**Kick-off: gravity-feed touch-up spray gun**

Body shops and model makers repair small spots with guns made for whole panels. They waste paint and cannot reach into corners. We want a small hand-held, gravity-feed air spray gun for this work, middle-priced, at 20,000 a year.

**Spraying**
- A round spot of 40 to 50 mm, with the gun held 150 to 200 mm from the work.
- It must spray paints thinned for a 0.5 mm nozzle.
- Small compressors feed it at 3 to 3.5 bar. Plan on about 70 l/min of free air.
- No spits or drips when a stroke starts or ends.
- The user sets paint and air separately, and both settings stay put.
- The cup holds at least 150 ml. Paint must still feed with the gun pitched 45 degrees up or down.

**Handling**
- Two fingers work the trigger for hours: no more than 25 N at full pull.
- A 100 N squeeze must not bend anything for good.
- No more than 165 mm long and 240 mm high with the cup on, so that it reaches into door frames and wheel arches.
- No more than 400 g empty.
- Between jobs it hangs from the 6 mm pegs of a workshop board.

**Connection**
- The air hose screws onto a G1/4 male thread to ISO 228, at the bottom of the gun, so that the hose hangs clear of the work.

**Cleaning and service**
- The gun is flushed with thinners after each colour and gets knocked about on the bench.
- The cup must come off, and a brush must reach every paint passage.
- Worn seals must be replaceable in the workshop with hand tools.

Processes and suppliers are open. Please come back with a layout, the materials and processes for every piece, and a check against each point above. Say plainly where a point is missed or needs a test.

## Design

## What a spot repair asks of the gun

Three cases size the gun: 3.5 bar in the air passages, a 100 N squeeze on the trigger, and a full cup tipped over. A round spot needs only a plain air cap, so I leave out fan horns and their extra air control.

| Choice | Taken | Rejected, and why |
|---|---|---|
| Cup | beside the head, on a swivel | Fixed on top: pitched 45°, the level in a 54.6 mm bore rises 55 mm across it. That costs 64 ml of 174 and leaves 110, under the 150 asked |
| Air valve | a tube round the needle | Separate valve 15 mm lower: 34 mm from the pivot, it travels 7.5 mm instead of 4.2, and a 22 N spring costs 15 N at the finger instead of 8. It also needs a second barrel |
| Body | die casting | Cut from solid: a block of 111 x 126 x 25 mm weighs 0.94 kg, most of it swarf |

## Paint that falls at any angle

The cup's axis stands 40 mm to the side. A brass stem, pressed into the elbow under the cup, ends in a 60° cone, which a nut clamps in the inlet union. Slackened, the cup turns upright; undone, it comes off. A full cup lying level turns the joint with 0.27 kg x 9.81 x 0.06 m = 0.16 Nm. I estimate that the cone holds 0.5 Nm finger-tight, still to be tested.

The lid passes 8.6 mm from the gun's middle plane. At that reach the widest obstacle is the grip, whose flank stands less than 6.5 mm from that plane. The price of the side cup is a gun 83 mm wide that wants to roll in the hand.

## Air first, paint second

The trigger pushes a thrust cap on the valve tube. The tube lifts 1.2 mm, and air flows, before its end meets a collar on the needle and draws that back by up to 3 mm. On release the needle seats first. The gap between tube and collar sets the lead.

The collar's tail stops in the fluid knob. Six turns of its 0.5 mm thread take the lift from 3 mm to nothing, and the needle spring loads the thread so that it keeps its setting. The air screw has an O-ring, whose friction holds it.

## From the foot to a 1.8 mm² ring

Air climbs the grip, passes the valve, rises to the air screw and runs down the bridge to the head. It leaves round the nozzle's 1.3 mm tip through a 2.0 mm hole: π/4 x (2.0² - 1.3²) = 1.81 mm². The open air screw leaves 4.7 mm² and the head's drilling 4.9, some 2.6 times as much, so the ring governs the flow.

Choked flow is 11.8 l/min per mm² and bar absolute: 11.8 x 1.81 x 4.5 x 0.8 = 77 l/min at 3.5 bar, where the air screw can trim it, and 68 at 3 bar. A 1.9 mm hole would leave a ring of 1.5 mm² and pass only 64 and 57, short of 70. One near 1.95 mm would close the gap at 3.5 bar, but not at 3. The factor 0.8 is an estimate, so the flow must be measured; the spray tests must confirm the spot.

## A trigger for two fingers

The fingers pull 50 mm below the pivot, and the needle lies 19.3 mm below it: a ratio of 2.6. At full pull the springs push 22 + 21 = 43 N, or about 16.5 N at the finger. With seal friction I expect about 19 N.

A 100 N squeeze becomes 100 x 50 / 19.3 = 260 N at the thrust cap and 160 N on the 3.95 mm pin, which is 6.5 MPa in double shear. The trigger is a channel of 1.5 mm steel, with a dish pressed in that bears on both sides of the needle.

## Seals that meet thinners

Needle and nozzle shut metal to metal on a 1 in 5 taper. The needle packing and the valve tube's front guide are PTFE. The air valve closes on an acetal seat. The two FKM O-rings lie on the air side.

## Pieces, materials and processes

| Pieces | Material | Process, and what it asks |
|---|---|---|
| Body | aluminium A380 | die cast, machined, polished, satin chromed; middle parting, 1.5° draft, straight drillings |
| Air cap, lock ring, packing nut, rear housing, fluid knob, air gland, air screw, nipple, union, cup nut, plug | brass C360 | turned, chromed; thread reliefs, standard spanner sizes |
| Air valve, needle collar, swivel stem | brass C360, bare | turned; fits finished in one chucking |
| Nozzle | stainless 304 | turned from hexagon, seat coined; short fine hole |
| Needle, thrust cap | stainless 303 | turned, needle ground; plain rod, separate collar |
| Packing, front guide | PTFE | turned; enclosed and lightly squeezed |
| Valve seat; lid | acetal; PP | injection moulded; draft, no deep undercuts |
| Trigger | steel DC01 | blanked, pressed, chromed; one thickness |
| Pivot pin | steel C10C | cold headed, chromed; modest head |
| Two springs | stainless 304 | coiled, closed ends |
| Cup | aluminium 3003 | deep drawn, bead and thread rolled, polished; round bottom |
| Elbow | aluminium 6061-T4 | turned, swaged into the cup; soft alloy |
| Lid gasket | polyethylene foam | die cut; plain ring |

Bought: two O-rings, two E-clips and the flat washer under the valve spring.

## Order of assembly

1. Press the plug into the body and seal in the nipple. From behind, fit the front guide and valve seat.
2. Fit packing and nut through the trigger window, then the nozzle.
3. From behind add the air valve; slip on its thrust cap in the window. Add spring, washer and rear housing with its O-ring.
4. Hang the trigger on its pin and clip it.
5. Slide in needle and collar, then spring and fluid knob. Tighten the packing.
6. Screw in the air control as a unit, with sealant; add lock ring and air cap.
7. Seal in the union. Swage the elbow into the cup, press in the stem through its nut, and fit cup and lid.
8. Test for leaks, air before paint, shut-off and a round spot.

## Check against the brief

| Target | Verdict |
|---|---|
| Round spot, 40 to 50 mm | to be tested |
| 0.5 mm nozzle | hole drawn at 0.5 mm: met; spraying paints thinned for it is to be tested |
| About 70 l/min | not shown: the sum above gives 77 at 3.5 bar and 68 at 3 bar, but rests on the estimated 0.8; to be measured, and the cap's hole resized if the flow is off |
| No spits or drips | air leads by 1.2 mm, 0.85 to 1.55 over the tolerances; spray to be tested |
| Separate settings that stay | separate: met; holding under vibration to be tested |
| Cup 150 ml | met: 174 ml to the brim |
| Feeds at 45° | cup turns upright: met. Nose up, the tip lies above the last 10 ml or so, which relies on the cap's suction: to be tested |
| 25 N at full pull | about 19 N expected; friction to be tested |
| 100 N squeeze | to be tested: I estimate that the trigger yields near 130 N, a thin margin, so the stress at its dish and needle slot must be worked out before release |
| 165 x 240 mm | met with the gun level: 146 x 213 mm, knob at full lift. Missed with the cup turned 45° forward to spray upward: its lid then stands 55 mm ahead of the air cap, 201 mm in all. A swivel 36 mm further back would cure that, but nose up the cup would then sit 36 x sin 45° = 25 mm lower and leave some 60 ml below the tip instead of 10. So I ask the buyer: must 165 mm hold there too? If so, cup and inlet need a new layout |
| 400 g | estimated 300 to 330 g; to be weighed |
| 6 mm peg | fit: met, hook mouth 8 mm. Hanging with a full cup: missed. The cup brings the gun's weight up near the peg's height and off to one side: it could tip and spill. Of some 0.52 kg, 0.27 hangs 40 mm out, which puts the centre of gravity 0.27 x 40 / 0.52 = 21 mm to the side. A hook 30 mm above it would still let the gun lean by 35° if it hung free, and 21 mm to the side the hook would stand in the way of the cup, whose lid passes 8.6 mm from the middle plane. So the hook must stand higher but stay in that plane, its place worked out from the full gun's centre of gravity, at the cost of some weight. The gun must then hang with its cup away from the board, so that its foot, some 145 mm below the hook, rests on the board and stops the lean. That draws the hook outward along the peg with 21 / 145 = 0.14 of the gun's weight, which friction may not hold on a plain peg; hanging so is to be tested |
| G1/4 male at the bottom | met: 13.16 x 1.337 mm thread under the grip, some 120 mm behind the air cap's face |
| Cup off, brush everywhere | cup: met. The 2.5 mm feed lies 2.2 mm off the union's centre. A 1 mm brush wire can slant 3 mm over the 19 mm of the union's 4 mm bore, which brings it 1.5 + 4 x 3/19 = 2.1 mm off centre at the feed, so it enters; brushing it is to be tested |
| Seals replaceable | met, but for the valve seat: it and the guide are drawn out with a hook, and the pull that its press fit needs is to be tested. The air screw's O-ring comes out with its gland, which needs fresh sealant |
| Thinners and knocks | not shown: the lid's foam gasket is to be tested in thinners, and the cup's 1.2 mm wall and side joint against knocks |
| Middle price, 20,000 a year | not costed: pieces, tooling and assembly must be priced before release |

Weak spots that stay open:
- The grip is solid above its cored pocket, and the air drilling passes through it. Castings may weep: leak-test each, and impregnate if needed.
- The long core of the grip's pocket is slender and will wear, so the die needs it as an exchangeable insert.
- The valve tube's O-ring is squeezed 25%, but 17 to 31% over the tolerances. Its cord and recess need closer limits unless both extremes pass for leaks and drag.
- Soaking the gun in thinners would attack the O-rings; flushing does not reach them. The instructions must forbid soaking.
- A hose tightened to 15 Nm comes close to yielding the nipple's seat on the grip, by estimate. The user should hold its hexagon, but may not: a wider seat on foot and nipple has to be worked out.
- The fluid knob, forced shut, drives the needle into its seat until the head lands on the housing 0.5 mm later. That gap must shrink to the least that the tolerances allow.

The model that follows doesn't yet have the hook's new place, the wider seat at the nipple or the smaller gap under the fluid knob, nor a layout that keeps to 165 mm with the cup turned forward. The hook and the seat hold up its release, as does the buyer's answer on length, because all three shape the casting.

design.py (build123d, millimetres) builds the pieces and their assembly, and ends with product, the parts list, where each made piece names the folder of its shop programs. Its other words: bodies: what moves as one, the first standing still; joins: how the copies of a body hold; joints: a tree, each at 0 in the pose drawn; after: joints that move first; holds_by: the pair that keeps a setting, or hand, or load; stops: copies that meet at the end of a range; followers: pushed along until they touch; springs: their two ends; order: each copy with the way it comes from, and how far; show: about six seconds of the product at work; stands: false if it is held, hung or bolted down; comes_out: pulls right out; yearly: how many are made in a year; spec: the ratings, loads, sizes and flows of such a product; lead: screwed in along its way; tolerances: datums, sizes and fits that matter, by piece. Part 1 of 2:

FILE: design.py
"""Gravity-feed touch-up spray gun with a swivelling side cup. Gun coordinates: x runs back from the cap's face along the needle."""
from math import acos, cos, degrees, radians, sin, tan

from build123d import *


AXIS_HEIGHT = 106
DRAFT, CORE_DRAFT = 1.5, 1
PLAY, TIGHT = 0.05, 0.03  # of running and press fits, on the shaft
SQUEEZE = 0.09  # of the PTFE front guide
LEAD, LEAD_DROP = 0.3, 0.2  # taper of what is pressed in
REAM_STOCK, REAM_SHORT = 0.2, 0.5
RELIEF = 2  # pitches between a thread and its shoulder
CONE, POINT = 2 * tan(radians(30)), 2 * tan(radians(59))  # diameter gained a mm by a 60 degree seat and by a drill's point

# Threads: major diameter, pitch
CAP_THREAD = (17, 1)
HEAD_THREAD = (6, 0.75)  # nozzle and packing nut
PORT_THREAD = (8, 0.75)  # union
FOOT_THREAD = (10, 1)  # nipple
GLAND_THREAD = (7, 0.5)
BARREL_THREAD = (10, 1)  # rear housing and cup nut
KNOB_THREAD = (6, 0.5)
AIR_THREAD = (5, 0.5)
INLET_THREAD = (13.16, 1.337)  # G1/4, ISO 228
INLET_FORM = (55, 11.4)  # its Whitworth flank angle, and its root diameter before plating

# Body, outside
NOSE_X, COLLAR_X, CONE_X = 16.5, 27.5, 30
COLLAR_D, CONE_D, CONE_END_D = 19.6, 19, 11.2
WINDOW_FRONT, WINDOW_REAR, WINDOW_TOP = 53.5, 73.5, 6.8
BARREL_D, BARREL_FRONT_D, BARREL_TAPER_X, BARREL_END = 15.5, 12.2, 82, 116.3
PLATE_T, PLATE_AT, PLATE_EDGE_R = 9, (92, 16.5), 1.5  # its thickness at the air gland's thread
PLATE_TAPER, PLATE_LEAN = 2.5, 50  # each flank leans in toward the hook, which lies so far forward of upright
HOOK_TOP, TOP_SLOPE = (60.2, 36.7), 20
BRIDGE = [(29, 0), (29, 9.9, 4)]  # corners of the plate: x, z, radius
HOOK = [(67, 23.2, 5.2), (67, 37.6, 5.2), (52.2, 26.5, 1.7), (50.1, 29.4, 1.7), (*HOOK_TOP, 5)]
PIVOT_X, PIVOT_Z, PIN_D = 66.5, 19.3, 4
PIVOT_BOSS_D, PIVOT_BOSS_W = 6, 11  # between the trigger's cheeks
AIR_SEAT, AIR_ANGLE = (97.8, 17.4), 10
FOOT_SEAT, GRIP_ANGLE, FOOT_Z = (120.4, -88.7), 13, -87
GRIP_T, GRIP_FLARE = 8, 1.7  # at the barrel, and of each flank toward the foot; no core reaches its root, so it is slim
BACK_R, FRONT_CROWN, LOWER_FRONT_CROWN, FOOT_BOSS_D = 3.7, 4.8, 6.5, 13
GRIP_BACK, GRIP_FRONT, GRIP_LOWER_FRONT, REST_TIP = 7.1, -15.2, -22.3, -38  # from the nipple's axis
REST_UNDER, REST_TOP, GRIP_TOP = 45, 47.3, 84.5  # up the air drilling
REST_CROWN, REST_TAPER, REST_BLEND = 0.4, 15, 5  # of its top, of its plan, and its radius into the grip
RIBS, RIB_PITCH, RIB_FIRST, RIB_DEPTH, RIB_R = 11, 5.4, 7.2, 0.5, 2.2
BARS = [(-6.6, 62.2, 2.9, 31.5), (-13, 31.4, 2.2, 25), (-6.6, 10.4, 3, 7.7)]  # place, width, length
BAR_DEPTH = 0.7
POCKET_X, POCKET_T, POCKET_TOP, POCKET_BACK = (98.1, 111.8), 8, -31, -2.4  # cored straight up into the foot; its back follows the air drilling
PORT_X, PORT_Z, PORT_FACE, PORT_BOSS_D = 36.5, 4, 15, 13
SPOT_DEPTH, SPOT_D = 1, 14

# Body, inside: diameter, and where the bore ends
PAINT_D, PAINT_END = 4, 41
NEEDLE_WAY, NEEDLE_HOLE = 3, 2.3  # in the body, and in the pieces on the needle
PACKING_D, PACKING_X, PACKING_L = 5.3, 43.5, 2.5
MOUTH_D = 6.3
GUIDE_BORE, GUIDE_X = 7.3, 75
CHAMBER_D, CHAMBER_X = 9, 88.5
SEAT_FIT, SEAT_FIT_X = 8, 79.5  # reamed for the valve seat
NOSE_CONE_D, TAIL_CONE_D = 7.6, 11.6  # mouths of the seats for nozzle and rear housing
GRIP_BORE, GRIP_BORE_U, GRIP_BORE_L = 4.5, 1.3, 88.5
RISER_D, RISER_X, RISER_L, PLUG_L = 4, 89.5, 24, 4
AIR_CHAMBER_D, AIR_CHAMBER_L = 6.5, 17
BRIDGE_BORE, BRIDGE_BORE_L = 3.5, 58.5
NOSE_BORE, NOSE_BORE_Z, NOSE_BORE_L = 2.5, 5.7, 26
PORT_DRILL, PORT_DEPTH, FEED_D, FEED_DROP = 7.3, 12, 2.5, 2.2
FOOT_DRILL, FOOT_DEPTH, FOOT_TAP_L = 9, 14, 12
NOZZLE_DRILL_L = 12.5
NOZZLE_TAP_L, BARREL_TAP_L, PORT_TAP_L, PACKING_TAP_X = 11.2, 13, 10.7, 46.5

# Cap, ring, nozzle and needle
CAP_D, CAP_FACE_D, CAP_CONE_L, CAP_L = 20, 8.4, 14.2, 21
CAP_HOLE, CAP_DRILL, CAP_PILOT = 2.0, 8.8, 9
CAP_DRILL_L, CAP_PILOT_L, CAP_CORE_L, CAP_THREAD_L = 17.8, 15.5, 8, 6
RING_D, RING_L = 23, 5
KNURL_DEPTH = 0.3
CAP_SHUT = 0.685  # screwed in so far, it shuts the air at the nozzle's cone
ORIFICE, ORIFICE_L, NOZZLE_TIP_D, NOZZLE_AF, NOZZLE_L = 0.5, 1.5, 1.3, 8, 26.5
NOZZLE_BORE, NOZZLE_BORE_END, NOZZLE_THROAT, NOZZLE_SHOULDER = 3, 6, 1.8, 15.7
NOZZLE_FOOT = NOSE_X + (NOSE_CONE_D - HEAD_THREAD[0]) / CONE
NEEDLE_D, NEEDLE_TAPER, NEEDLE_END = 2.02, 5, 115.2  # taper 1 in 5
NEEDLE_POINT = [(0.2, 0), (0.54, 1.9)]  # it stands clear of the seat
NEEDLE_SEAT = [(d, ORIFICE_L + (d - ORIFICE) * NEEDLE_TAPER) for d in (0.6, 0.8)]  # the band where the needle's ground taper lies in the nozzle's
NEEDLE_SKIN = [*NEEDLE_POINT, NEEDLE_SEAT[0], (NEEDLE_D, ORIFICE_L + (NEEDLE_D - ORIFICE) * NEEDLE_TAPER), (NEEDLE_D, NEEDLE_END - 0.8), (NEEDLE_D - 0.6, NEEDLE_END)]
NOZZLE_THROAT_END = NEEDLE_SEAT[1][1] + (NOZZLE_THROAT - NEEDLE_SEAT[1][0]) / POINT
STOP_COLLAR_D, STOP_COLLAR_L, GRIPPING_BORE, GRIPPING_DRILL, NEEDLE_TAIL_D, NEEDLE_TAIL_L = 5, 3, 2, 1.8, 3.2, 30
NUT_AF, NUT_X, NUT_HEX_L, NUT_L = 8, 54.5, 3, 4.2
NUT_TIP, NUT_THREAD_TIP = PACKING_X + PACKING_L - NUT_X, -6.8

# Air valve and fluid knob
AIR_LEAD, NEEDLE_LIFT = 1.2, 3
STEM_D = 3.5
VALVE_X, VALVE_L, VALVE_HEAD_D, VALVE_HEAD_END, STEM_HOLE = 63, 45, 7.5, 28.6, 3.7
THRUST_D, THRUST_FLOOR, THRUST_L, STEM_SLIP = 6.5, 1.5, 4, 3.6
GUIDE_D, GUIDE_L, LIP_D, LIP_L, LIP_BORE = 7.2, 3, 4.4, 1.5, 3.47
SEAT_NOSE_D, SEAT_WAY, SEAT_TIP, SEAT_D, SEAT_END, SEAT_TIGHT, SEAT_LAND = 6.7, 4.7, 82.5, 8.8, 90, 0.1, 3
SEAT_BORE, SEAT_BORE_L, SEAT_SLOT_W, SEAT_SLOT_END = 5.5, 1.5, 2.2, 82
SEAT_FLAT = 4.1  # on its flange, so that the gate's scar stands clear of the bore
SEAT_X, SEAT_FOOT = GUIDE_X + GUIDE_L - SQUEEZE, CHAMBER_X - (CHAMBER_D - SEAT_FIT - SEAT_TIGHT) / POINT
CORD, GROOVE_W, GROOVE_DEPTH, STEM_RING_BORE, STEM_RING_SEAT = 1, 1.5, 0.8, 3.3, 5  # O-rings
WASHER_D, WASHER_T = 8, 0.5  # DIN 125 for M3.5
HOUSING_X, HOUSING_AF, HOUSING_D, HOUSING_END_D, HOUSING_L = 116.7, 12, 13.8, 10, 14.4
HOUSING_NOSE, HOUSING_WALL, HOUSING_BORE, HOUSING_TAP_L = -11.9, 3, 5.5, 10.6
HOUSING_FOOT = BARREL_END - HOUSING_X - (TAIL_CONE_D - BARREL_THREAD[0]) / CONE
KNOB_SPARE = 0.5  # left under its head when it has shut the needle
KNOB_D, KNOB_L, KNOB_NECK_L = 10.2, 11.6, NEEDLE_LIFT + KNOB_SPARE
KNOB_X = HOUSING_X + HOUSING_L + KNOB_NECK_L
KNOB_STEM_L, KNOB_HOLE = 10.2, 3.5
STOP_COLLAR_X, WASHER_X = VALVE_X + VALVE_L + AIR_LEAD, HOUSING_X + HOUSING_NOSE - WASHER_T
KNOB_FLOOR = STOP_COLLAR_X + NEEDLE_TAIL_L + NEEDLE_LIFT - KNOB_X
VALVE_SPRING = {"wire": 0.8, "outer": 7, "active_coils": 6, "free_length": 17.2, "fitted_length": WASHER_X - VALVE_X - VALVE_HEAD_END}
NEEDLE_SPRING = {"wire": 0.7, "outer": 5.1, "active_coils": 9, "free_length": 16.8, "fitted_length": KNOB_X - KNOB_STEM_L - STOP_COLLAR_X - STOP_COLLAR_L}

# Air screw, measured outward from the gland's seat
GLAND_AF, GLAND_HEX_L = 11, 4
GLAND_L, GLAND_DRILL_L, GLAND_TAP_L = 9.5, 9, 8.3
AIR_STEM_D, AIR_TRAVEL, AIR_GROOVE_Z, AIR_THREAD_START = 4, 2, -6.3, -1.5
AIR_KNOB_D, AIR_NECK_Z, AIR_KNOB_Z, AIR_KNOB_END = 8.5, 7, 9.5, 18.5
PIN_CLIP, AIR_CLIP, CLIP_T, CLIP_GAP = (3.2, 7), (2.3, 6), 0.6, 0.65  # DIN 6799: groove, outside

# Nipple
NIPPLE_AF, NIPPLE_HEX_L, NIPPLE_L = 14, 5, 16.5
NIPPLE_BORE, NIPPLE_CONE_D, NIPPLE_SPIGOT = 4, 9.6, 10.5

# Trigger, measured from its pivot
TRIGGER_T, TRIGGER_W, TRIGGER_R, TRIGGER_HOLE = 1.5, 14.4, 4.5, 4.1
TRIGGER_FRONT, CURL_Z, CURL_R, CURL_ANGLE = -9.1, -56.2, 8.5, 70
TRIGGER_SIDE = [(-3.3, 4.2, 3.6), (-4.6, -13.8, 3), (-11.5, -18.5), (-16, -59), (-16, -66.2, 0.8), (-4.8, -65.2, 10), (4.2, 3.3, 3.6)]  # x, z, radius
DISH_W, DISH_END, DISH_WALL, DISH_R = 4.8, -26.5, 35, 1.2
DISH_TOP, DISH_FLOOR = -13.5, [(-6.6, -19.3, 16), (-7.5, -23, 6)]  # its upper edge, and the corners of its floor: x, z, radius
NEEDLE_SLOT_Z, NEEDLE_SLOT_W, NEEDLE_SLOT_L = -19, 2.6, 4.2
TRIGGER_PLAY, TRIGGER_PULL = -1.8, 12.6
PIN_HEAD_D, PIN_HEAD_H, PIN_RIM, PIN_GRIP, PIN_L = 7.6, 2.6, 0.6, 14.6, 16.4
PIN_CROWN = (PIN_HEAD_D**2 / 4 + (PIN_HEAD_H - PIN_RIM)**2) / 2 / (PIN_HEAD_H - PIN_RIM)

# Swivel, cup and lid, measured from the middle of the elbow's eye
CUP_Y, CUP_TILT = 40, 9
BALL_D, EYE_W, EYE_FACE_D, NECK_D, NECK_R, BALL_BLEND = 15.4, 12.4, 10, 10.6, 8, 2
CUP_NUT_AF, CUP_NUT_HEX_L, CUP_NUT_L, CUP_NUT_GAP = 13, 7, 12, 0.8
CUP_NUT_FLANGE, CUP_NUT_HOLE, CUP_NUT_TAP_L = 2, 7.2, 8.5
UNION_AF, UNION_HEX_L, UNION_L, UNION_SPIGOT, UNION_CONE_D = 12, 3.5, 13, 9.5, 8
SWIVEL_D, SWIVEL_END, SWIVEL_HEAD_D, SWIVEL_NOSE_D, CROSS_HOLE = 7, 3.5, 8.8, 5, 3.5
SWIVEL_TIGHT = 0.04  # the middle of H7/u8 in the elbow: this fit carries the cup and seals the paint
CUP_NUT_Y, UNION_END = -EYE_W / 2 - CUP_NUT_GAP - CUP_NUT_L, PORT_FACE + UNION_L - CUP_Y
SWAGE_D, SWAGE_FLAT, SWAGE_HEAD_D, SWAGE_H, ELBOW_BORE, ELBOW_BORE_END = 8, 3.3, 10, 1, 4, 1
CUP_D, CUP_MOUTH_D, CUP_DOME_Z, CUP_RIM = 55, 57, 37, 97
CUP_FLOOR = 8.8  # the flush seam of elbow and cup
COVE = Vector(NECK_D / 2 + NECK_R, CUP_DOME_Z - ((CUP_D / 2 + NECK_R)**2 - (NECK_D / 2 + NECK_R)**2)**0.5)  # centre of the one arc from the neck's waist into the dome
CUP_T = 1.2  # its floor takes knocks round the elbow
BEAD_Z, BEAD_W, BEAD_H = 89.5, 6.6, 1.3
LID_D, LID_RIM_LOW, LID_RIM_HIGH, LID_RIM_R, LID_TOP = 62.8, 93.5, 99.1, 4.4, 102.5
LID_RIBS, LID_RIB_W, LID_RIB_DEPTH = 140, 1.2, 0.4
LID_T, VENT, LID_PLAY = 1.8, 1.2, 0.15
LID_STARTS, LID_LEAD, RIDGE_H, RIDGE_ROOT, RIDGE_CREST = 3, 6, 0.7, 1.4, 0.4  # the lid's thread
RIDGE_Z, RIDGE_ARC, LUG_Z, LUG_ARC = 94.4, 96, 94.25, 36  # where a turn of it starts and how far it runs, on cup and lid
LID_GASKET_D, LID_GASKET_BORE, LID_GASKET_T, LID_SQUEEZE = 58, 52, 1, 0.3
LID_LAND = CUP_RIM + LID_GASKET_T - LID_SQUEEZE

# Frames of the drillings; z points out of the body, except up the grip
AXIS = Plane((0, 0, 0), x_dir=(0, 0, -1), z_dir=(1, 0, 0))
AIR = Plane((AIR_SEAT[0], 0, AIR_SEAT[1]), x_dir=(0, 1, 0), z_dir=(cos(radians(AIR_ANGLE)), 0, sin(radians(AIR_ANGLE))))
GRIP = Plane(Pos(FOOT_SEAT[0], 0, FOOT_SEAT[1]) * Rot(0, -GRIP_ANGLE, 0))
FLANK = Plane(Pos(PLATE_AT[0], -PLATE_T / 2, PLATE_AT[1]) * Rot(0, -PLATE_LEAN, 0) * Rot(90 - PLATE_TAPER, 0, 0))
FOOT = Plane(GRIP.location * Rot(180, 0, 0))
FOOT_AIR = Plane(FOOT.location * Pos(GRIP_BORE_U, 0, 0))
RISER = Plane(Pos(RISER_X, 0, HOOK_TOP[1] - (RISER_X - HOOK_TOP[0]) * tan(radians(TOP_SLOPE))) * Rot(0, TOP_SLOPE, 0))
NOSE = Plane((NOSE_X, 0, 0), x_dir=(0, 0, 1), z_dir=(-1, 0, 0))
NOSE_AIR = NOSE.shift_origin((NOSE_X, 0, NOSE_BORE_Z))
TAIL = AXIS.offset(BARREL_END)
PORT = Plane((PORT_X, PORT_FACE, PORT_Z), x_dir=(1, 0, 0), z_dir=(0, 1, 0))
PIVOT = Plane((PIVOT_X, 0, PIVOT_Z), x_dir=(1, 0, 0), z_dir=(0, 1, 0))
UP = (Align.CENTER, Align.CENTER, Align.MIN)
DOWN = (Align.CENTER, Align.CENTER, Align.MAX)


def outline(*corners, plane=Plane.XZ):
    """A closed sketch through corners (u, v) or (u, v, radius)."""
    with BuildSketch(plane) as sketch:
        Polygon(*[c[:2] for c in corners], align=None)
        for u, v, radius in (c for c in corners if len(c) == 3):
            fillet(sketch.vertices().sort_by_distance((u, v))[0], radius)
    return sketch.sketch


def half_section(*corners):
    """The sketch of a solid of revolution about z, through corners (diameter, z) or (diameter, z, radius)."""
    return outline((0, corners[0][1]), *[(d / 2, *rest) for d, *rest in corners], (0, corners[-1][1]))


def drilled(d, depth, mouth=Plane.XY, point=118):
    """What a drill takes out below the plane of its mouth; depth is that of the full diameter."""
    tip = depth + d / 2 / tan(radians(point / 2))
    with BuildPart() as hole:
        revolve(outline((0, 0), (d / 2, 0), (d / 2, -depth), (0, -tip)), Axis.Z)
    return hole.part.moved(mouth.location)


def tapered(d, depth, mouth, draft=CORE_DRAFT):
    """A core or boss of the casting, d across in the plane of its mouth and drafted below it."""
    with BuildPart() as pin:
        revolve(half_section((d, 0), (d - 2 * depth * tan(radians(draft)), -depth)), Axis.Z)
    return pin.part.moved(mouth.location)


def screw_end(thread, tip, shoulder):
    """Corners of a male thread from its chamfered tip to the relief at its shoulder."""
    d, pitch = thread
    way, root = (1 if shoulder > tip else -1), round(d - 1.4 * pitch, 1)
    relief = shoulder - way * RELIEF * pitch
    return [(root, tip), (d, tip + way * (d - root) / 2), (d, relief), (root, relief), (root, shoulder)]


def coned_end(thread, tip, foot, outer, slope=CONE):
    """Corners of a male thread, and of the cone behind it that seals and centres the piece."""
    return [*screw_end(thread, tip, foot), (thread[0], foot), (outer, foot + (outer - thread[0]) / slope * (1 if foot > tip else -1))]


def knurl(d, z0, z1, teeth):
    """The grooves of a straight knurl."""
    half = 0.45 * d * sin(radians(180 / teeth))
    with BuildPart() as grooves:
        with BuildSketch(Plane.XY.offset(z0)):
            with PolarLocations(d / 2, teeth, 180 / teeth):
                Polygon((-KNURL_DEPTH, 0), (0.05, -half), (0.05, half), align=None)
        extrude(amount=z1 - z0)
    return grooves.part


def hexagon(af):
    """Hexagon bar along z."""
    with BuildPart() as bar:
        with BuildSketch():
            RegularPolygon(af / 2, 6, major_radius=False)
        extrude(amount=50, both=True)
    return bar.part


def hex_corners(af, z0, z1):
    """Corners that chamfer a hexagon at both faces."""
    edge = 0.06 * af if z1 > z0 else -0.06 * af
    return [(af - 0.2, z0), (1.2 * af, z0 + edge), (1.2 * af, z1 - edge), (af - 0.2, z1)]


def on_grip(u, w):
    """x and z of the point u behind the nipple's axis and w up it."""
    point = GRIP.from_local_coords((u, 0, w))
    return point.X, point.Z


def slab(flank, corners, radius, last=None):
    """The near half of a drafted plate out to the plane of its flank, its edge rounded all round, or as far as corner last."""
    with BuildPart() as half:
        extrude(outline(*corners), BARREL_D / 2, dir=(0, -1, 0), taper=DRAFT)
        split(bisect_by=flank, keep=Keep.BOTTOM)
        edges = half.faces().filter_by(flank).sort_by(Axis.Y)[0].edges()
        if last:
            chain = Wire.make_polygon([(c[0], flank.origin.Y, c[1]) for c in corners[:last + 1]], close=False)
            edges = [e for e in edges if e.geom_type != GeomType.LINE or chain.distance_to(e @ 0.5) < 1]
        fillet(edges, radius)
    return half.part


def grip_layer(share):
    """The plane that lies that share of the way from the parting to the grip's near flank."""
    return Plane(Pos(0, -share * GRIP_T / 2, 0) * Rot(90 - share * GRIP_FLARE, 0, 0))

def grip_contour(angle):
    """The outline of the grip's front and its finger rest, that far round their oval edges from the parting line toward the flank."""
    share, back = sin(radians(angle)) / sin(radians(85)), 1 - cos(radians(angle))
    draft = share * FOOT_BOSS_D / 2 * tan(radians(DRAFT))
    front, lower, tip = (u + crown * back + draft for u, crown in ((GRIP_FRONT, FRONT_CROWN), (GRIP_LOWER_FRONT, LOWER_FRONT_CROWN), (REST_TIP, REST_TAPER)))
    top, under, foot = REST_TOP - REST_CROWN * back - draft, REST_UNDER + draft, FOOT_Z + draft
    toe, nose = (foot - on_grip(lower, 0)[1]) / cos(radians(GRIP_ANGLE)), 0.45 * (top - under)
    return outline((72 + 9 * back, 2 * back - 4.8), (*on_grip(front, GRIP_TOP + 2 * back), 17 - 3 * back), (*on_grip(front, top), REST_BLEND + 2 * back),
                   (*on_grip(tip, top), nose), (*on_grip(tip, under), nose), (*on_grip(lower, under), REST_BLEND), (*on_grip(lower, toe), 1),
                   (135, foot), (135, -25), (115, -11), (115, 0), (84, 0), plane=grip_layer(share))


def grip_half():
    """The near half of the grip, with finger rest, ribs and sunk bars."""
    back = [(125, -4.5), (*on_grip(GRIP_BACK, 80.5), 8), on_grip(GRIP_BACK, -10), (60, -100), (60, 5), (125, 5)]
    flank = Plane(grip_layer(1).location * Pos(FOOT_SEAT) * Rot(0, 0, GRIP_ANGLE))
    with BuildPart() as rib:
        behind, above = GRIP_BACK + RIB_R - RIB_DEPTH, RIB_R - RIB_DEPTH
        with BuildLine() as path:
            FilletPolyline((behind, 0, -8), (behind, 0, above), (1.8, 0, above - 0.1), radius=BACK_R + above + 0.5)
        with BuildSketch(Plane(path.line @ 0, z_dir=path.line % 0)):
            Circle(RIB_R)
        sweep()
    with BuildPart() as grip:
        loft([grip_contour(85 * k / 7) for k in range(8)])
        add(slab(flank, back, BACK_R, 2), mode=Mode.INTERSECT)
        with Locations(*[flank.location * Pos(0, RIB_FIRST + k * RIB_PITCH) for k in range(RIBS)]):
            add(rib.part, mode=Mode.SUBTRACT)
        with BuildSketch(flank):
            for u, w, width, length in BARS:
                with Locations((u, w)):
                    Rectangle(width, length)
        extrude(amount=-BAR_DEPTH, taper=10, mode=Mode.SUBTRACT)
    return grip.part

def body_shape():
    """The body's outside from the collar back, before anything is cut."""
    rear = [AIR.from_local_coords((0, v, SPOT_DEPTH)) for v in (5.5, -16)]
    plate = [*BRIDGE, *HOOK, (rear[0].X, rear[0].Z, 3), (rear[1].X, rear[1].Z), (rear[1].X, 0)]
    window = [(WINDOW_FRONT, -12), (WINDOW_FRONT, WINDOW_TOP, 1), (WINDOW_REAR, WINDOW_TOP, 1), (WINDOW_REAR, -12)]
    with BuildPart() as round_part:
        revolve(half_section((COLLAR_D, COLLAR_X + 0.6), (COLLAR_D, CONE_X - 0.4, 1), (CONE_D, CONE_X + 0.4), (CONE_END_D, WINDOW_FRONT + 0.5),
                             (BARREL_FRONT_D, WINDOW_REAR - 0.5), (BARREL_D, BARREL_TAPER_X, 10), (BARREL_D, BARREL_END, 1)), Axis.Z)
    with BuildPart() as body:
        half = [slab(FLANK, plate, PLATE_EDGE_R), grip_half(), tapered(PIVOT_BOSS_D, PIVOT_BOSS_W / 2, PIVOT, DRAFT)]
        add(half + [part.mirror(Plane.XZ) for part in half])
        add(round_part.part.moved(AXIS.location))
        for side in (1, -1):
            extrude(outline(*window), 9, dir=(0, side, 0), taper=-DRAFT, mode=Mode.SUBTRACT)
        with Locations(PORT):
            Cone(PORT_BOSS_D / 2 + 0.5, PORT_BOSS_D / 2, PORT_FACE - 1, align=DOWN)
        with Locations(GRIP):
            Cylinder(FOOT_BOSS_D / 2, 4, align=UP)
    return body.part


def body_nose():
    """The thread for cap and ring, along z."""
    with BuildPart() as nose:
        revolve(half_section(*screw_end(CAP_THREAD, NOSE_X, COLLAR_X), (COLLAR_D - 1.2, COLLAR_X), (COLLAR_D, COLLAR_X + 0.6)), Axis.Z)
    return nose.part


def grip_pocket():
    with BuildPart() as pocket:
        with BuildSketch(Plane.XY.offset(FOOT_Z - 1)):
            SlotCenterPoint((sum(POCKET_X) / 2, 0), (POCKET_X[1] - POCKET_T / 2, 0), POCKET_T)
        extrude(amount=POCKET_TOP - FOOT_Z + 1, taper=CORE_DRAFT)
        split(bisect_by=Plane(GRIP.from_local_coords((POCKET_BACK, 0, 0)), z_dir=GRIP.x_dir), keep=Keep.BOTTOM)
        fillet(pocket.edges().filter_by(lambda e: e.center().Z > FOOT_Z), 1)
    return pocket.part


def make_body():
    head = [drilled(NOSE_CONE_D, 1, NOSE.offset(1), 60), drilled(HEAD_THREAD[0], NOZZLE_TAP_L, NOSE, 180), drilled(PACKING_D, NOZZLE_DRILL_L, NOSE),
            drilled(PAINT_D, PAINT_END - NOSE_X, NOSE), drilled(NEEDLE_WAY, PACKING_X - NOSE_X + 1, NOSE), drilled(NOSE_BORE, NOSE_BORE_L, NOSE_AIR)]
    barrel = [drilled(d, BARREL_END - x, TAIL, point) for d, x, point in (
        (PACKING_D, PACKING_X, 180), (HEAD_THREAD[0], PACKING_TAP_X, 180), (MOUTH_D, WINDOW_FRONT, 118), (GUIDE_BORE, GUIDE_X, 180),
        (SEAT_FIT - REAM_STOCK, SEAT_FIT_X - REAM_SHORT, 180), (SEAT_FIT, SEAT_FIT_X, 180), (CHAMBER_D, CHAMBER_X, 118), (BARREL_THREAD[0], BARREL_END - BARREL_TAP_L, 180))] + [drilled(TAIL_CONE_D, 1, TAIL.offset(1), 60)]
    grip = [grip_pocket(), drilled(GRIP_BORE, GRIP_BORE_L, FOOT_AIR), drilled(FOOT_DRILL, FOOT_DEPTH, FOOT, 180), drilled(FOOT_THREAD[0], FOOT_TAP_L, FOOT, 180)]
    bridge = [drilled(RISER_D, RISER_L + 1, RISER.offset(1)), drilled(SPOT_D, 2, AIR.offset(2), 180), drilled(GLAND_THREAD[0], PORT_TAP_L, AIR, 180),
              drilled(AIR_CHAMBER_D, AIR_CHAMBER_L, AIR, 180), drilled(BRIDGE_BORE, BRIDGE_BORE_L, AIR), drilled(PIN_D, 2 * PLATE_T, PIVOT.offset(PLATE_T))]
    port = [drilled(PORT_THREAD[0], PORT_TAP_L, PORT, 180), drilled(PORT_DRILL, PORT_DEPTH, PORT, 180), drilled(FEED_D, PORT_FACE, PORT.shift_origin((PORT_X, PORT_FACE, PORT_Z - FEED_DROP)))]
    with BuildPart() as body:
        add(body_shape())
        add(body_nose().moved(AXIS.location))
        for hole in head + barrel + grip + bridge + port:
            add(hole, mode=Mode.SUBTRACT)
    return body.part


def make_air_cap():
    mouth = Plane.XY.offset(CAP_L)
    with BuildPart() as cap:
        revolve(half_section((CAP_FACE_D - 0.8, 0), (CAP_FACE_D + 0.3, 0.4), (CAP_D, CAP_CONE_L), (CAP_D, CAP_L - 1.4), (CAP_D - 1, CAP_L - 0.9), (CAP_D - 1, CAP_L)), Axis.Z)
        Hole(CAP_HOLE / 2)
        add(drilled(CAP_DRILL, CAP_DRILL_L, mouth), mode=Mode.SUBTRACT)
        for d, depth in ((CAP_PILOT, CAP_PILOT_L), (CAP_THREAD[0] - CAP_THREAD[1], CAP_CORE_L), (CAP_THREAD[0], CAP_THREAD_L)):
            add(drilled(d, depth, mouth, 180), mode=Mode.SUBTRACT)
        add(knurl(CAP_D, CAP_CONE_L - 1, CAP_L, 60), mode=Mode.SUBTRACT)
    return cap.part


def make_lock_ring():
    with BuildPart() as ring:
        Cylinder(RING_D / 2, RING_L, align=UP)
        chamfer(ring.edges().filter_by(GeomType.CIRCLE), 0.6)
        Hole(CAP_THREAD[0] / 2)
        add(knurl(RING_D, 0, RING_L, 70), mode=Mode.SUBTRACT)
    return ring.part


def make_nozzle(coined=True):
    """It seats on a cone in the head. The corners of its hexagon centre the cap; the air passes along the flats."""
    pilot = CAP_PILOT - PLAY
    with BuildPart() as nozzle:
        revolve(half_section((NOZZLE_TIP_D, 0), (NOZZLE_TIP_D, 1.4), (3.8, 3), (7, 9), (pilot, 10), (pilot, NOZZLE_SHOULDER),
                             *coned_end(HEAD_THREAD, NOZZLE_L, NOZZLE_FOOT, NOZZLE_AF - 0.1)[::-1]), Axis.Z)
        add(hexagon(NOZZLE_AF), mode=Mode.INTERSECT)
        for d, end in ((NOZZLE_BORE, NOZZLE_BORE_END), (NOZZLE_THROAT, NOZZLE_THROAT_END), (ORIFICE, 0)):
            add(drilled(d, NOZZLE_L - end, Plane.XY.offset(NOZZLE_L)), mode=Mode.SUBTRACT)
        if coined:
            revolve(half_section((ORIFICE, ORIFICE_L), NEEDLE_SEAT[1]), Axis.Z, mode=Mode.SUBTRACT)
    return nozzle.part


def sleeve(outer, bore, length, lead=0):
    """A plain ring on z = 0, with a taper at both ends if it is pressed in."""
    end = outer - 2 * LEAD_DROP
    skin = [(end, 0), (outer, lead), (outer, length - lead), (end, length)] if lead else [(outer, 0), (outer, length)]
    with BuildPart() as ring:
        revolve(half_section(*skin), Axis.Z)
        if bore:
            Cylinder(bore / 2, length, align=UP, mode=Mode.SUBTRACT)
    return ring.part


def make_packing():
    """It fills a plain bore; the nut's nose squeezes it onto the needle, and takes up wear."""
    with BuildPart() as packing:
        add(sleeve(PACKING_D, 0, PACKING_L, LEAD))
        with Locations(Plane.XY.reverse()):
            CounterSinkHole(NEEDLE_D / 2, NEEDLE_D / 2 + LEAD, counter_sink_angle=90)
    return packing.part


def make_valve_seat():
    """Moulded, and pressed in to its shoulder, where the valve spring keeps it. It parts the two chambers; its slotted nose clamps the front guide."""
    d = SEAT_FIT + SEAT_TIGHT
    with BuildPart() as seat:
        revolve(half_section((SEAT_NOSE_D, SEAT_X), (SEAT_NOSE_D + 0.2, SEAT_TIP - 0.5), (d - 0.5, SEAT_TIP), (d, SEAT_FOOT - SEAT_LAND), (d, SEAT_FOOT),
                             (SEAT_D, SEAT_FOOT + (SEAT_D - d) / POINT), (SEAT_D, SEAT_END)), Axis.Z)
        revolve(half_section((SEAT_WAY + 0.3, SEAT_X), (SEAT_WAY, SEAT_END - SEAT_BORE_L), (SEAT_BORE, SEAT_END - SEAT_BORE_L), (SEAT_BORE, SEAT_END)), Axis.Z, mode=Mode.SUBTRACT)
        extrude(outline((-SEAT_SLOT_W / 2 - 0.1, SEAT_X), (-SEAT_SLOT_W / 2, SEAT_SLOT_END, 0.6), (SEAT_SLOT_W / 2, SEAT_SLOT_END, 0.6), (SEAT_SLOT_W / 2 + 0.1, SEAT_X), plane=Plane.YZ),
                d, both=True, mode=Mode.SUBTRACT)
        split(bisect_by=Plane.YZ.offset(SEAT_FLAT), keep=Keep.BOTTOM)
    return seat.part


def make_plug():
    return sleeve(RISER_D + TIGHT, 0, PLUG_L, LEAD)


def make_needle_collar():
    """The needle is pressed to the floor of its hole. Its tail meets the fluid knob, and is the grip for drawing the needle."""
    depth = NEEDLE_END - STOP_COLLAR_X
    with BuildPart() as collar:
        revolve(half_section((STOP_COLLAR_D - 0.4, 0), (STOP_COLLAR_D, 0.2), (STOP_COLLAR_D, STOP_COLLAR_L), (NEEDLE_TAIL_D, STOP_COLLAR_L),
                             (NEEDLE_TAIL_D, NEEDLE_TAIL_L - 0.4), (NEEDLE_TAIL_D - 0.8, NEEDLE_TAIL_L)), Axis.Z)
        Cylinder(GRIPPING_DRILL / 2, depth, align=UP, mode=Mode.SUBTRACT)
        Cylinder(GRIPPING_BORE / 2, depth - REAM_SHORT, align=UP, mode=Mode.SUBTRACT)
    return collar.part


def make_spring(spring):
    return sleeve(spring["outer"], spring["outer"] - 2 * spring["wire"], spring["fitted_length"])


def make_needle():
    with BuildPart() as needle:
        revolve(half_section(*NEEDLE_SKIN), Axis.Z)
    return needle.part


def make_packing_nut():
    """Its sleeve is the trigger's forward stop."""
    with BuildPart() as nut:
        revolve(half_section((PACKING_D - 0.3, NUT_TIP), *screw_end(HEAD_THREAD, NUT_THREAD_TIP, 0), *hex_corners(NUT_AF, 0, NUT_HEX_L), (4.4, NUT_HEX_L), (4.4, NUT_L - 0.3), (3.8, NUT_L)), Axis.Z)
        add(hexagon(NUT_AF), mode=Mode.INTERSECT)
        Hole(NEEDLE_HOLE / 2)
    return nut.part


def make_front_guide():
    """Guide and seal in one, proof against thinners. The air presses its lip onto the valve."""
    with BuildPart() as guide:
        revolve(half_section((GUIDE_D, 0), (GUIDE_D, GUIDE_L), (LIP_D, GUIDE_L), (LIP_D, GUIDE_L + LIP_L)), Axis.Z)
        Hole(LIP_BORE / 2)
        Cylinder(STEM_SLIP / 2, GUIDE_L, align=UP, mode=Mode.SUBTRACT)
    return guide.part


def make_thrust_cap():
    """It takes the trigger's rub, and bears on the whole end of the air valve."""
    with BuildPart() as cap:
        Cylinder(THRUST_D / 2, THRUST_L, align=UP)
        chamfer(cap.edges().filter_by(GeomType.CIRCLE), 0.2)
        with Locations((0, 0, THRUST_L)):
            CounterBoreHole(NEEDLE_HOLE / 2, STEM_SLIP / 2, THRUST_L - THRUST_FLOOR)
    return cap.part


def make_air_valve():
    """A tube round the needle, its ends tapered to enter the seals. Its 90 degree cone shuts on the edge of the seat."""
    d, seat = STEM_D, SEAT_END - VALVE_X
    with BuildPart() as valve:
        revolve(half_section((d - 0.4, 0), (d, 0.7), (d, seat - (SEAT_BORE - d) / 2), (VALVE_HEAD_D, seat + (VALVE_HEAD_D - SEAT_BORE) / 2), (VALVE_HEAD_D, VALVE_HEAD_END),
                             (5.2, VALVE_HEAD_END), (5.2, VALVE_HEAD_END + 1.5), (d, VALVE_HEAD_END + 2.5), (d, VALVE_L - 0.8), (d - 0.5, VALVE_L)), Axis.Z)
        Hole(NEEDLE_HOLE / 2)
    return valve.part


def make_rear_housing():
    """It seats on a cone in the barrel. Its O-ring lies in an open recess, which the valve spring shuts with a washer."""
    mouth = Plane.XY.offset(HOUSING_L)
    with BuildPart() as housing:
        revolve(half_section(*coned_end(BARREL_THREAD, HOUSING_NOSE, HOUSING_FOOT, HOUSING_AF - 0.1), (HOUSING_D, 0.4), (HOUSING_END_D, HOUSING_L - 0.5), (HOUSING_END_D - 1, HOUSING_L)), Axis.Z)
        add(hexagon(HOUSING_AF), mode=Mode.INTERSECT)
        with Locations(Plane.XY.offset(HOUSING_NOSE).reverse()):
            CounterBoreHole(STEM_HOLE / 2, STEM_RING_SEAT / 2, GROOVE_W)
        add(drilled(HOUSING_BORE, HOUSING_L - HOUSING_NOSE - HOUSING_WALL, mouth, 180), mode=Mode.SUBTRACT)
        add(drilled(KNOB_THREAD[0], HOUSING_TAP_L, mouth, 180), mode=Mode.SUBTRACT)
    return housing.part


def make_fluid_knob():
    """The floor of its hole stops the needle. Screwed home, it holds the needle on its seat, and its head stands just clear of the housing."""
    d, neck = KNOB_THREAD[0], KNOB_THREAD[0] - 0.7
    with BuildPart() as knob:
        revolve(half_section((neck, -KNOB_STEM_L), (d, 0.35 - KNOB_STEM_L), (d, -KNOB_NECK_L), (neck, -KNOB_NECK_L), (neck, 0),
                             (KNOB_D - 2.4, 0), (KNOB_D, 1.2), (KNOB_D, KNOB_L - 0.6), (KNOB_D - 1.2, KNOB_L)), Axis.Z)
        with Locations((0, 0, KNOB_FLOOR)):
            Cylinder(KNOB_HOLE / 2, KNOB_FLOOR + KNOB_STEM_L, align=DOWN, mode=Mode.SUBTRACT)
        add(knurl(KNOB_D, 0, KNOB_L, 32), mode=Mode.SUBTRACT)
    return knob.part

def make_air_gland():
    mouth = Plane.XY.offset(GLAND_HEX_L)
    with BuildPart() as gland:
        revolve(half_section(*screw_end(GLAND_THREAD, -GLAND_L, 0), *hex_corners(GLAND_AF, 0, GLAND_HEX_L)), Axis.Z)
        add(hexagon(GLAND_AF), mode=Mode.INTERSECT)
        Hole(AIR_STEM_D / 2)
        add(drilled(AIR_THREAD[0] - AIR_THREAD[1], GLAND_DRILL_L, mouth), mode=Mode.SUBTRACT)
        add(drilled(AIR_THREAD[0], GLAND_TAP_L, mouth, 180), mode=Mode.SUBTRACT)
    return gland.part


def make_air_screw():
    """Its cone shuts the bridge's drilling."""
    d, seat, taper = AIR_STEM_D - PLAY, AIR_TRAVEL - AIR_CHAMBER_L, 2
    with BuildPart() as screw:
        revolve(half_section((BRIDGE_BORE - 3 / taper, seat - 3), (d, seat + (d - BRIDGE_BORE) * taper), (d, AIR_THREAD_START), (AIR_THREAD[0], AIR_THREAD_START + 0.5), (AIR_THREAD[0], AIR_NECK_Z), (d, AIR_NECK_Z), (d, AIR_KNOB_Z),
                             (AIR_KNOB_D - 1.6, AIR_KNOB_Z), (AIR_KNOB_D, AIR_KNOB_Z + 0.8), (AIR_KNOB_D, AIR_KNOB_END - 0.5), (AIR_KNOB_D - 1, AIR_KNOB_END)), Axis.Z)
        with Locations((0, 0, AIR_GROOVE_Z - GROOVE_W / 2)):
            add(sleeve(d + 1, AIR_STEM_D - 2 * GROOVE_DEPTH, GROOVE_W), mode=Mode.SUBTRACT)
        with Locations((0, 0, -GLAND_L - CLIP_GAP)):
            add(sleeve(d + 1, AIR_CLIP[0], CLIP_GAP), mode=Mode.SUBTRACT)
        add(knurl(AIR_KNOB_D, AIR_KNOB_Z, AIR_KNOB_END, 26), mode=Mode.SUBTRACT)
    return screw.part


def make_nipple():
    """G1/4 male with a 60 degree inner cone for the hose tail."""
    with BuildPart() as nipple:
        revolve(half_section(*screw_end(FOOT_THREAD, -NIPPLE_SPIGOT, 0), *hex_corners(NIPPLE_AF, 0, NIPPLE_HEX_L), *screw_end(INLET_THREAD, NIPPLE_L, NIPPLE_HEX_L)[::-1]), Axis.Z)
        add(hexagon(NIPPLE_AF), mode=Mode.INTERSECT)
        with Locations((0, 0, NIPPLE_L)):
            CounterSinkHole(NIPPLE_BORE / 2, NIPPLE_CONE_D / 2, counter_sink_angle=60)
    return nipple.part

def channel(inset):
    """All that lies behind the trigger's face, inset from it: a round-nosed bar that curls forward at the foot."""
    radius, turn = CURL_R + inset, radians(CURL_ANGLE)
    knee = (TRIGGER_FRONT + inset, CURL_Z - radius * tan(turn / 2))
    toe = (knee[0] - 20 * sin(turn), knee[1] - 20 * cos(turn))
    with BuildPart() as bar:
        extrude(outline((knee[0], 20), (*knee, radius), toe, (toe[0], -90), (25, -90), (25, 20)), TRIGGER_W / 2 - inset, both=True)
        fillet([e for e in bar.edges() if abs(e.center().Y) > 1 and toe[0] + 1 < e.center().X < knee[0] + 1], TRIGGER_R - inset)
    return bar.part


def trigger_form(inset):
    """The channel with the dish that is pressed into its face. The dish's floor is crowned, and bears on the thrust cap along a line."""
    (deep, knee, crown), (shallow, foot, cove) = [(x + inset, z, r) for x, z, r in DISH_FLOOR]
    with BuildPart() as dish:
        with BuildSketch(Plane((deep + 0.1, 0, 0), x_dir=(0, 0, 1), z_dir=(-1, 0, 0))):
            SlotCenterPoint((0, 0), (DISH_END + DISH_W / 2, 0), DISH_W + 2 * inset * tan(radians(45 - DISH_WALL / 2)))
        extrude(amount=8, taper=-DISH_WALL)
        extrude(outline((deep, 40), (deep, knee, crown + inset), (shallow, foot, cove - inset), (shallow, -40), (0, -40), (0, 40)), 20, both=True, mode=Mode.SUBTRACT)
        fillet(dish.edges(Select.NEW), DISH_R + inset)
    with BuildPart() as form:
        add(channel(inset))
        add(dish.part, mode=Mode.SUBTRACT)
        fillet([e for e in form.edges(Select.NEW) if e.center().Z < 10], DISH_R + TRIGGER_T - inset)
    return form.part


def make_trigger():
    """A pressed channel. Its dish runs down the middle of its face, and pushes the thrust cap on both sides of the needle."""
    with BuildPart() as trigger:
        add(trigger_form(0))
        add(trigger_form(TRIGGER_T), mode=Mode.SUBTRACT)
        extrude(outline(*TRIGGER_SIDE), TRIGGER_W, both=True, mode=Mode.INTERSECT)
        with BuildSketch(Plane.YZ):
            with Locations((0, DISH_TOP)):
                Rectangle(TRIGGER_W - 2 * TRIGGER_T, 30, align=(Align.CENTER, Align.MIN))
            with Locations((0, NEEDLE_SLOT_Z)):
                SlotOverall(NEEDLE_SLOT_L, NEEDLE_SLOT_W, rotation=90)
        extrude(amount=20, both=True, mode=Mode.SUBTRACT)
        with Locations(Plane.XZ):
            Hole(TRIGGER_HOLE / 2)
    return trigger.part


def make_pivot_pin():
    d = PIN_D - PLAY
    with BuildPart() as pin:
        with BuildSketch(Plane.XZ):
            with BuildLine():
                Polyline((0, -PIN_HEAD_H), (0, PIN_L), (d / 2 - 0.3, PIN_L), (d / 2, PIN_L - 0.3), (d / 2, 0), (PIN_HEAD_D / 2, 0), (PIN_HEAD_D / 2, -PIN_RIM))
                RadiusArc((PIN_HEAD_D / 2, -PIN_RIM), (0, -PIN_HEAD_H), PIN_CROWN)
            make_face()
        revolve(axis=Axis.Z)
        with Locations((0, 0, PIN_GRIP)):
            add(sleeve(d + 1, PIN_CLIP[0], CLIP_GAP), mode=Mode.SUBTRACT)
    return pin.part


def make_union():
    """The paint inlet, with a 60 degree inner cone."""
    with BuildPart() as union:
        revolve(half_section(*screw_end(PORT_THREAD, -UNION_SPIGOT, 0), *hex_corners(UNION_AF, 0, UNION_HEX_L), *screw_end(BARREL_THREAD, UNION_L, UNION_HEX_L)[::-1]), Axis.Z)
        add(hexagon(UNION_AF), mode=Mode.INTERSECT)
        with Locations((0, 0, UNION_L)):
            CounterSinkHole(PAINT_D / 2, UNION_CONE_D / 2, counter_sink_angle=60)
    return union.part


def make_cup_nut():
    """It clamps the swivel stem's cone in the union: slackened, the cup turns; undone, the cup comes off."""
    d, bore_l, mouth = CUP_NUT_AF - 0.2, CUP_NUT_L - CUP_NUT_FLANGE, Plane.XY.reverse()
    with BuildPart() as nut:
        revolve(half_section(*hex_corners(CUP_NUT_AF, 0, CUP_NUT_HEX_L), (d, bore_l - 0.5), (d - 3.4, CUP_NUT_L)), Axis.Z)
        add(hexagon(CUP_NUT_AF), mode=Mode.INTERSECT)
        Hole(CUP_NUT_HOLE / 2)
        for size, depth in ((BARREL_THREAD[0] - BARREL_THREAD[1], bore_l), (BARREL_THREAD[0], CUP_NUT_TAP_L)):
            add(drilled(size, depth, mouth, 180), mode=Mode.SUBTRACT)
    return nut.part


def make_swivel_stem():
    """Pressed through the cup nut to the floor of the elbow's eye. A brush reaches its bore from the cone, and its cross hole from the cup."""
    d, shoulder = SWIVEL_D + SWIVEL_TIGHT, CUP_NUT_Y + CUP_NUT_L - CUP_NUT_FLANGE
    cone = [(size, UNION_END + (size - UNION_CONE_D) / CONE) for size in (SWIVEL_NOSE_D, SWIVEL_HEAD_D)]
    with BuildPart() as stem:
        revolve(half_section(*cone, (SWIVEL_HEAD_D, shoulder), (d, shoulder), (d, SWIVEL_END - 1), (d - 0.6, SWIVEL_END)), Axis.Z)
        Hole(PAINT_D / 2)
        add(drilled(CROSS_HOLE, d / 2, Plane.XZ.offset(d / 2)), mode=Mode.SUBTRACT)
    return stem.part


def on_cove(z, inset=0):
    """Radius and height of the neck's arc, or of one inset from it."""
    return COVE.X - ((NECK_R + inset)**2 - (z - COVE.Y)**2)**0.5, z


def elbow_form(swaged):
    """A ball whose neck flares flush into the cup's, and a spigot that is swaged over the floor of the cup."""
    r, floor, apart = BALL_D / 2, CUP_FLOOR + CUP_T, COVE.length
    waist = (COVE.normalized() * r).rotate(Axis.Z, degrees(acos((r**2 + apart**2 - NECK_R**2) / (2 * r * apart))))
    top = floor + SWAGE_H * (1 if swaged else (SWAGE_HEAD_D**2 - ELBOW_BORE**2) / (SWAGE_D**2 - ELBOW_BORE**2))
    head = [(SWAGE_D / 2, floor), (SWAGE_HEAD_D / 2, floor), (SWAGE_HEAD_D / 2, top)] if swaged else [(SWAGE_D / 2, top)]
    with BuildPart() as elbow:
        with BuildSketch(Plane.XZ) as section:
            with BuildLine():
                RadiusArc((0, -r), waist, -r)
                RadiusArc(waist, on_cove(CUP_FLOOR), NECK_R)
                Polyline(on_cove(CUP_FLOOR), (SWAGE_D / 2, CUP_FLOOR), *head, (0, top), (0, -r))
            make_face()
            fillet(section.vertices().sort_by_distance(waist)[0], BALL_BLEND)
        revolve(axis=Axis.Z)
    return elbow.part


def make_elbow(swaged=True):
    """The flat on its spigot keeps the cup from turning with the lid."""
    eye = Plane.XZ.offset(EYE_W / 2)
    with BuildPart() as elbow:
        add(elbow_form(swaged))
        with Locations((0, -SWAGE_FLAT, CUP_FLOOR)):
            Box(SWAGE_D, SWAGE_D, CUP_T if swaged else SWAGE_D, align=(Align.CENTER, Align.MAX, Align.MIN), mode=Mode.SUBTRACT)
        add(drilled(ELBOW_BORE, 20 - ELBOW_BORE_END, Plane.XY.offset(20)), mode=Mode.SUBTRACT)
        add(drilled(EYE_FACE_D, 3, eye.offset(3), 180), mode=Mode.SUBTRACT)
        for d, end in ((SWIVEL_D - REAM_STOCK, SWIVEL_END), (SWIVEL_D, SWIVEL_END - REAM_SHORT)):
            add(drilled(d, EYE_W / 2 + end, eye, 180), mode=Mode.SUBTRACT)
    return elbow.part


def ridges(r, way, z, arc, start=0):
    """The starts of the lid's thread, rising from height z and angle start. They stand on radius r, outward (way 1) or inward (-1)."""
    root, crest = RIDGE_ROOT / 2, RIDGE_CREST / 2
    with BuildPart() as ridge:
        sweep(outline((r - 0.2 * way, z - root), (r, z - root), (r + RIDGE_H * way, z - crest), (r + RIDGE_H * way, z + crest), (r, z + root), (r - 0.2 * way, z + root)),
              Edge.make_helix(LID_LEAD, LID_LEAD * arc / 360, r, (0, 0, z)), is_frenet=True)
    return [ridge.part.rotate(Axis.Z, start + 360 * k / LID_STARTS) for k in range(LID_STARTS)]


def cup_form(inset, rolled=True, rim=CUP_RIM):
    """The solid within the cup's outer skin, or within a skin inset from it. Its dome draws in to a short neck; the bead is rolled in."""
    r, mouth, floor = CUP_D / 2 - inset, CUP_MOUTH_D / 2 - inset, CUP_FLOOR + inset
    dome = Vector(0, CUP_DOME_Z)
    edge, flare = on_cove(floor, inset), dome + (COVE - dome).normalized() * r
    low, high = (mouth, BEAD_Z - BEAD_W / 2), (mouth, BEAD_Z + BEAD_W / 2)
    with BuildPart() as form:
        with BuildSketch(Plane.XZ):
            with BuildLine():
                Polyline((0, rim), (0, floor), edge)
                RadiusArc(edge, flare, NECK_R + inset)
                RadiusArc(flare, (r, CUP_DOME_Z), -r)
                Line((r, CUP_DOME_Z), low)
                if rolled:
                    ThreePointArc(low, (mouth + BEAD_H, BEAD_Z), high)
                Polyline(high if rolled else low, (mouth, rim), (0, rim))
            make_face()
        revolve(axis=Axis.Z)
    return form.part


def cup_hole():
    with BuildSketch() as hole:
        Circle(SWAGE_D / 2)
        split(bisect_by=Plane.XZ.offset(SWAGE_FLAT), keep=Keep.BOTTOM)
    return hole.sketch


def make_cup(rolled=True, rim=CUP_RIM):
    with BuildPart() as cup:
        add(cup_form(0, rolled, rim))
        add(cup_form(CUP_T, rolled, rim), mode=Mode.SUBTRACT)
        extrude(cup_hole(), CUP_DOME_Z, mode=Mode.SUBTRACT)
        if rolled:
            add(ridges(CUP_MOUTH_D / 2, 1, RIDGE_Z, RIDGE_ARC))
            add(ridges(CUP_MOUTH_D / 2 - CUP_T, 1, RIDGE_Z, RIDGE_ARC), mode=Mode.SUBTRACT)  # the thread is rolled out of the wall
    return cup.part


def make_lid():
    """In a sixth of a turn its lugs run under the cup's thread and squeeze the gasket on the rim."""
    bore, middle, rim_centre = CUP_MOUTH_D / 2 + RIDGE_H + LID_PLAY, (LID_RIM_LOW + LID_RIM_HIGH) / 2, LID_D / 2 - LID_RIM_R
    flanks_apart = RIDGE_ROOT - (RIDGE_ROOT - RIDGE_CREST) / 2 * (1 + LID_PLAY / RIDGE_H)
    edge = rim_centre + (LID_RIM_R**2 - (LID_RIM_HIGH - middle)**2)**0.5
    with BuildPart() as flute:
        revolve(outline((LID_RIM_R - LID_RIB_DEPTH, 0), (LID_RIM_R + 0.1, -LID_RIB_W / 2), (LID_RIM_R + 0.1, LID_RIB_W / 2), plane=Plane.XY).rotate(Axis.Y, -60), Axis.Y, 120)
    with BuildPart() as lid:
        with BuildSketch(Plane.XZ):
            with BuildLine():
                TangentArc((0, LID_TOP), (edge, LID_RIM_HIGH), tangent=(1, 0))
                RadiusArc((edge, LID_RIM_HIGH), (edge, LID_RIM_LOW), LID_RIM_R)
                FilletPolyline((bore + 0.1, LID_RIM_LOW), (bore, LID_LAND), (LID_GASKET_BORE / 2, LID_LAND), radius=0.3)
                Line((edge, LID_RIM_LOW), (bore + 0.1, LID_RIM_LOW))
                TangentArc((0, LID_TOP - LID_T), (LID_GASKET_BORE / 2, LID_LAND), tangent=(1, 0))
                Line((0, LID_TOP - LID_T), (0, LID_TOP))
            make_face()
        revolve(axis=Axis.Z)
        with Locations((0, 0, LID_TOP)):
            Hole(VENT / 2)
        add(ridges(bore, -1, LUG_Z, LUG_ARC, 360 * (LUG_Z + flanks_apart - RIDGE_Z) / LID_LEAD))
        with Locations((0, 0, middle)), PolarLocations(rim_centre, LID_RIBS, 180 / LID_RIBS):
            add(flute.part, mode=Mode.SUBTRACT)
    return lid.part


def make_lid_gasket():
    """Closed-cell polyethylene, kept in the lid by its lugs."""
    return sleeve(LID_GASKET_D, LID_GASKET_BORE, LID_GASKET_T)


def make_o_ring(bore):
    with BuildPart() as ring:
        Torus((bore + CORD) / 2, CORD / 2)
    return ring.part


def make_clip(groove, outside):
    with BuildPart() as clip:
        with BuildSketch():
            Circle(outside / 2)
            Circle(groove / 2, mode=Mode.SUBTRACT)
            Polygon((0, 0), (4, -2.6), (4, 2.6), align=None, mode=Mode.SUBTRACT)
        extrude(amount=CLIP_T)
    return clip.part


GUN = Pos(0, 0, AXIS_HEIGHT)
CUP = GUN * Pos(PORT_X, CUP_Y, PORT_Z) * Rot(0, CUP_TILT, 0)


def on(plane, z=0):
    """The place z along one of the body's drillings."""
    return GUN * plane.offset(z).location


def at(plane, z=0):
    return list(on(plane, z).position)


def thread(outside, size, start, end, plane=Plane.XY):
    return {"male": outside, "d": size[0], "pitch": size[1], "from": list(plane.offset(start).origin), "to": list(plane.offset(end).origin)}


def male(size, tip, shoulder):
    return thread(True, size, tip, screw_end(size, tip, shoulder)[2][1])


def made(name, material, finish, *threads, **more):
    return name, {"folder": name.lower().replace(" ", "_"), "material": material, "finish": finish, "threads": list(threads), **more}


def put(*copies, way, travel=40):
    return {"put": [c if c[0] == "@" or c[-1].isdigit() else f"{c}-1" for c in copies], "from": list(way), "travel": travel}
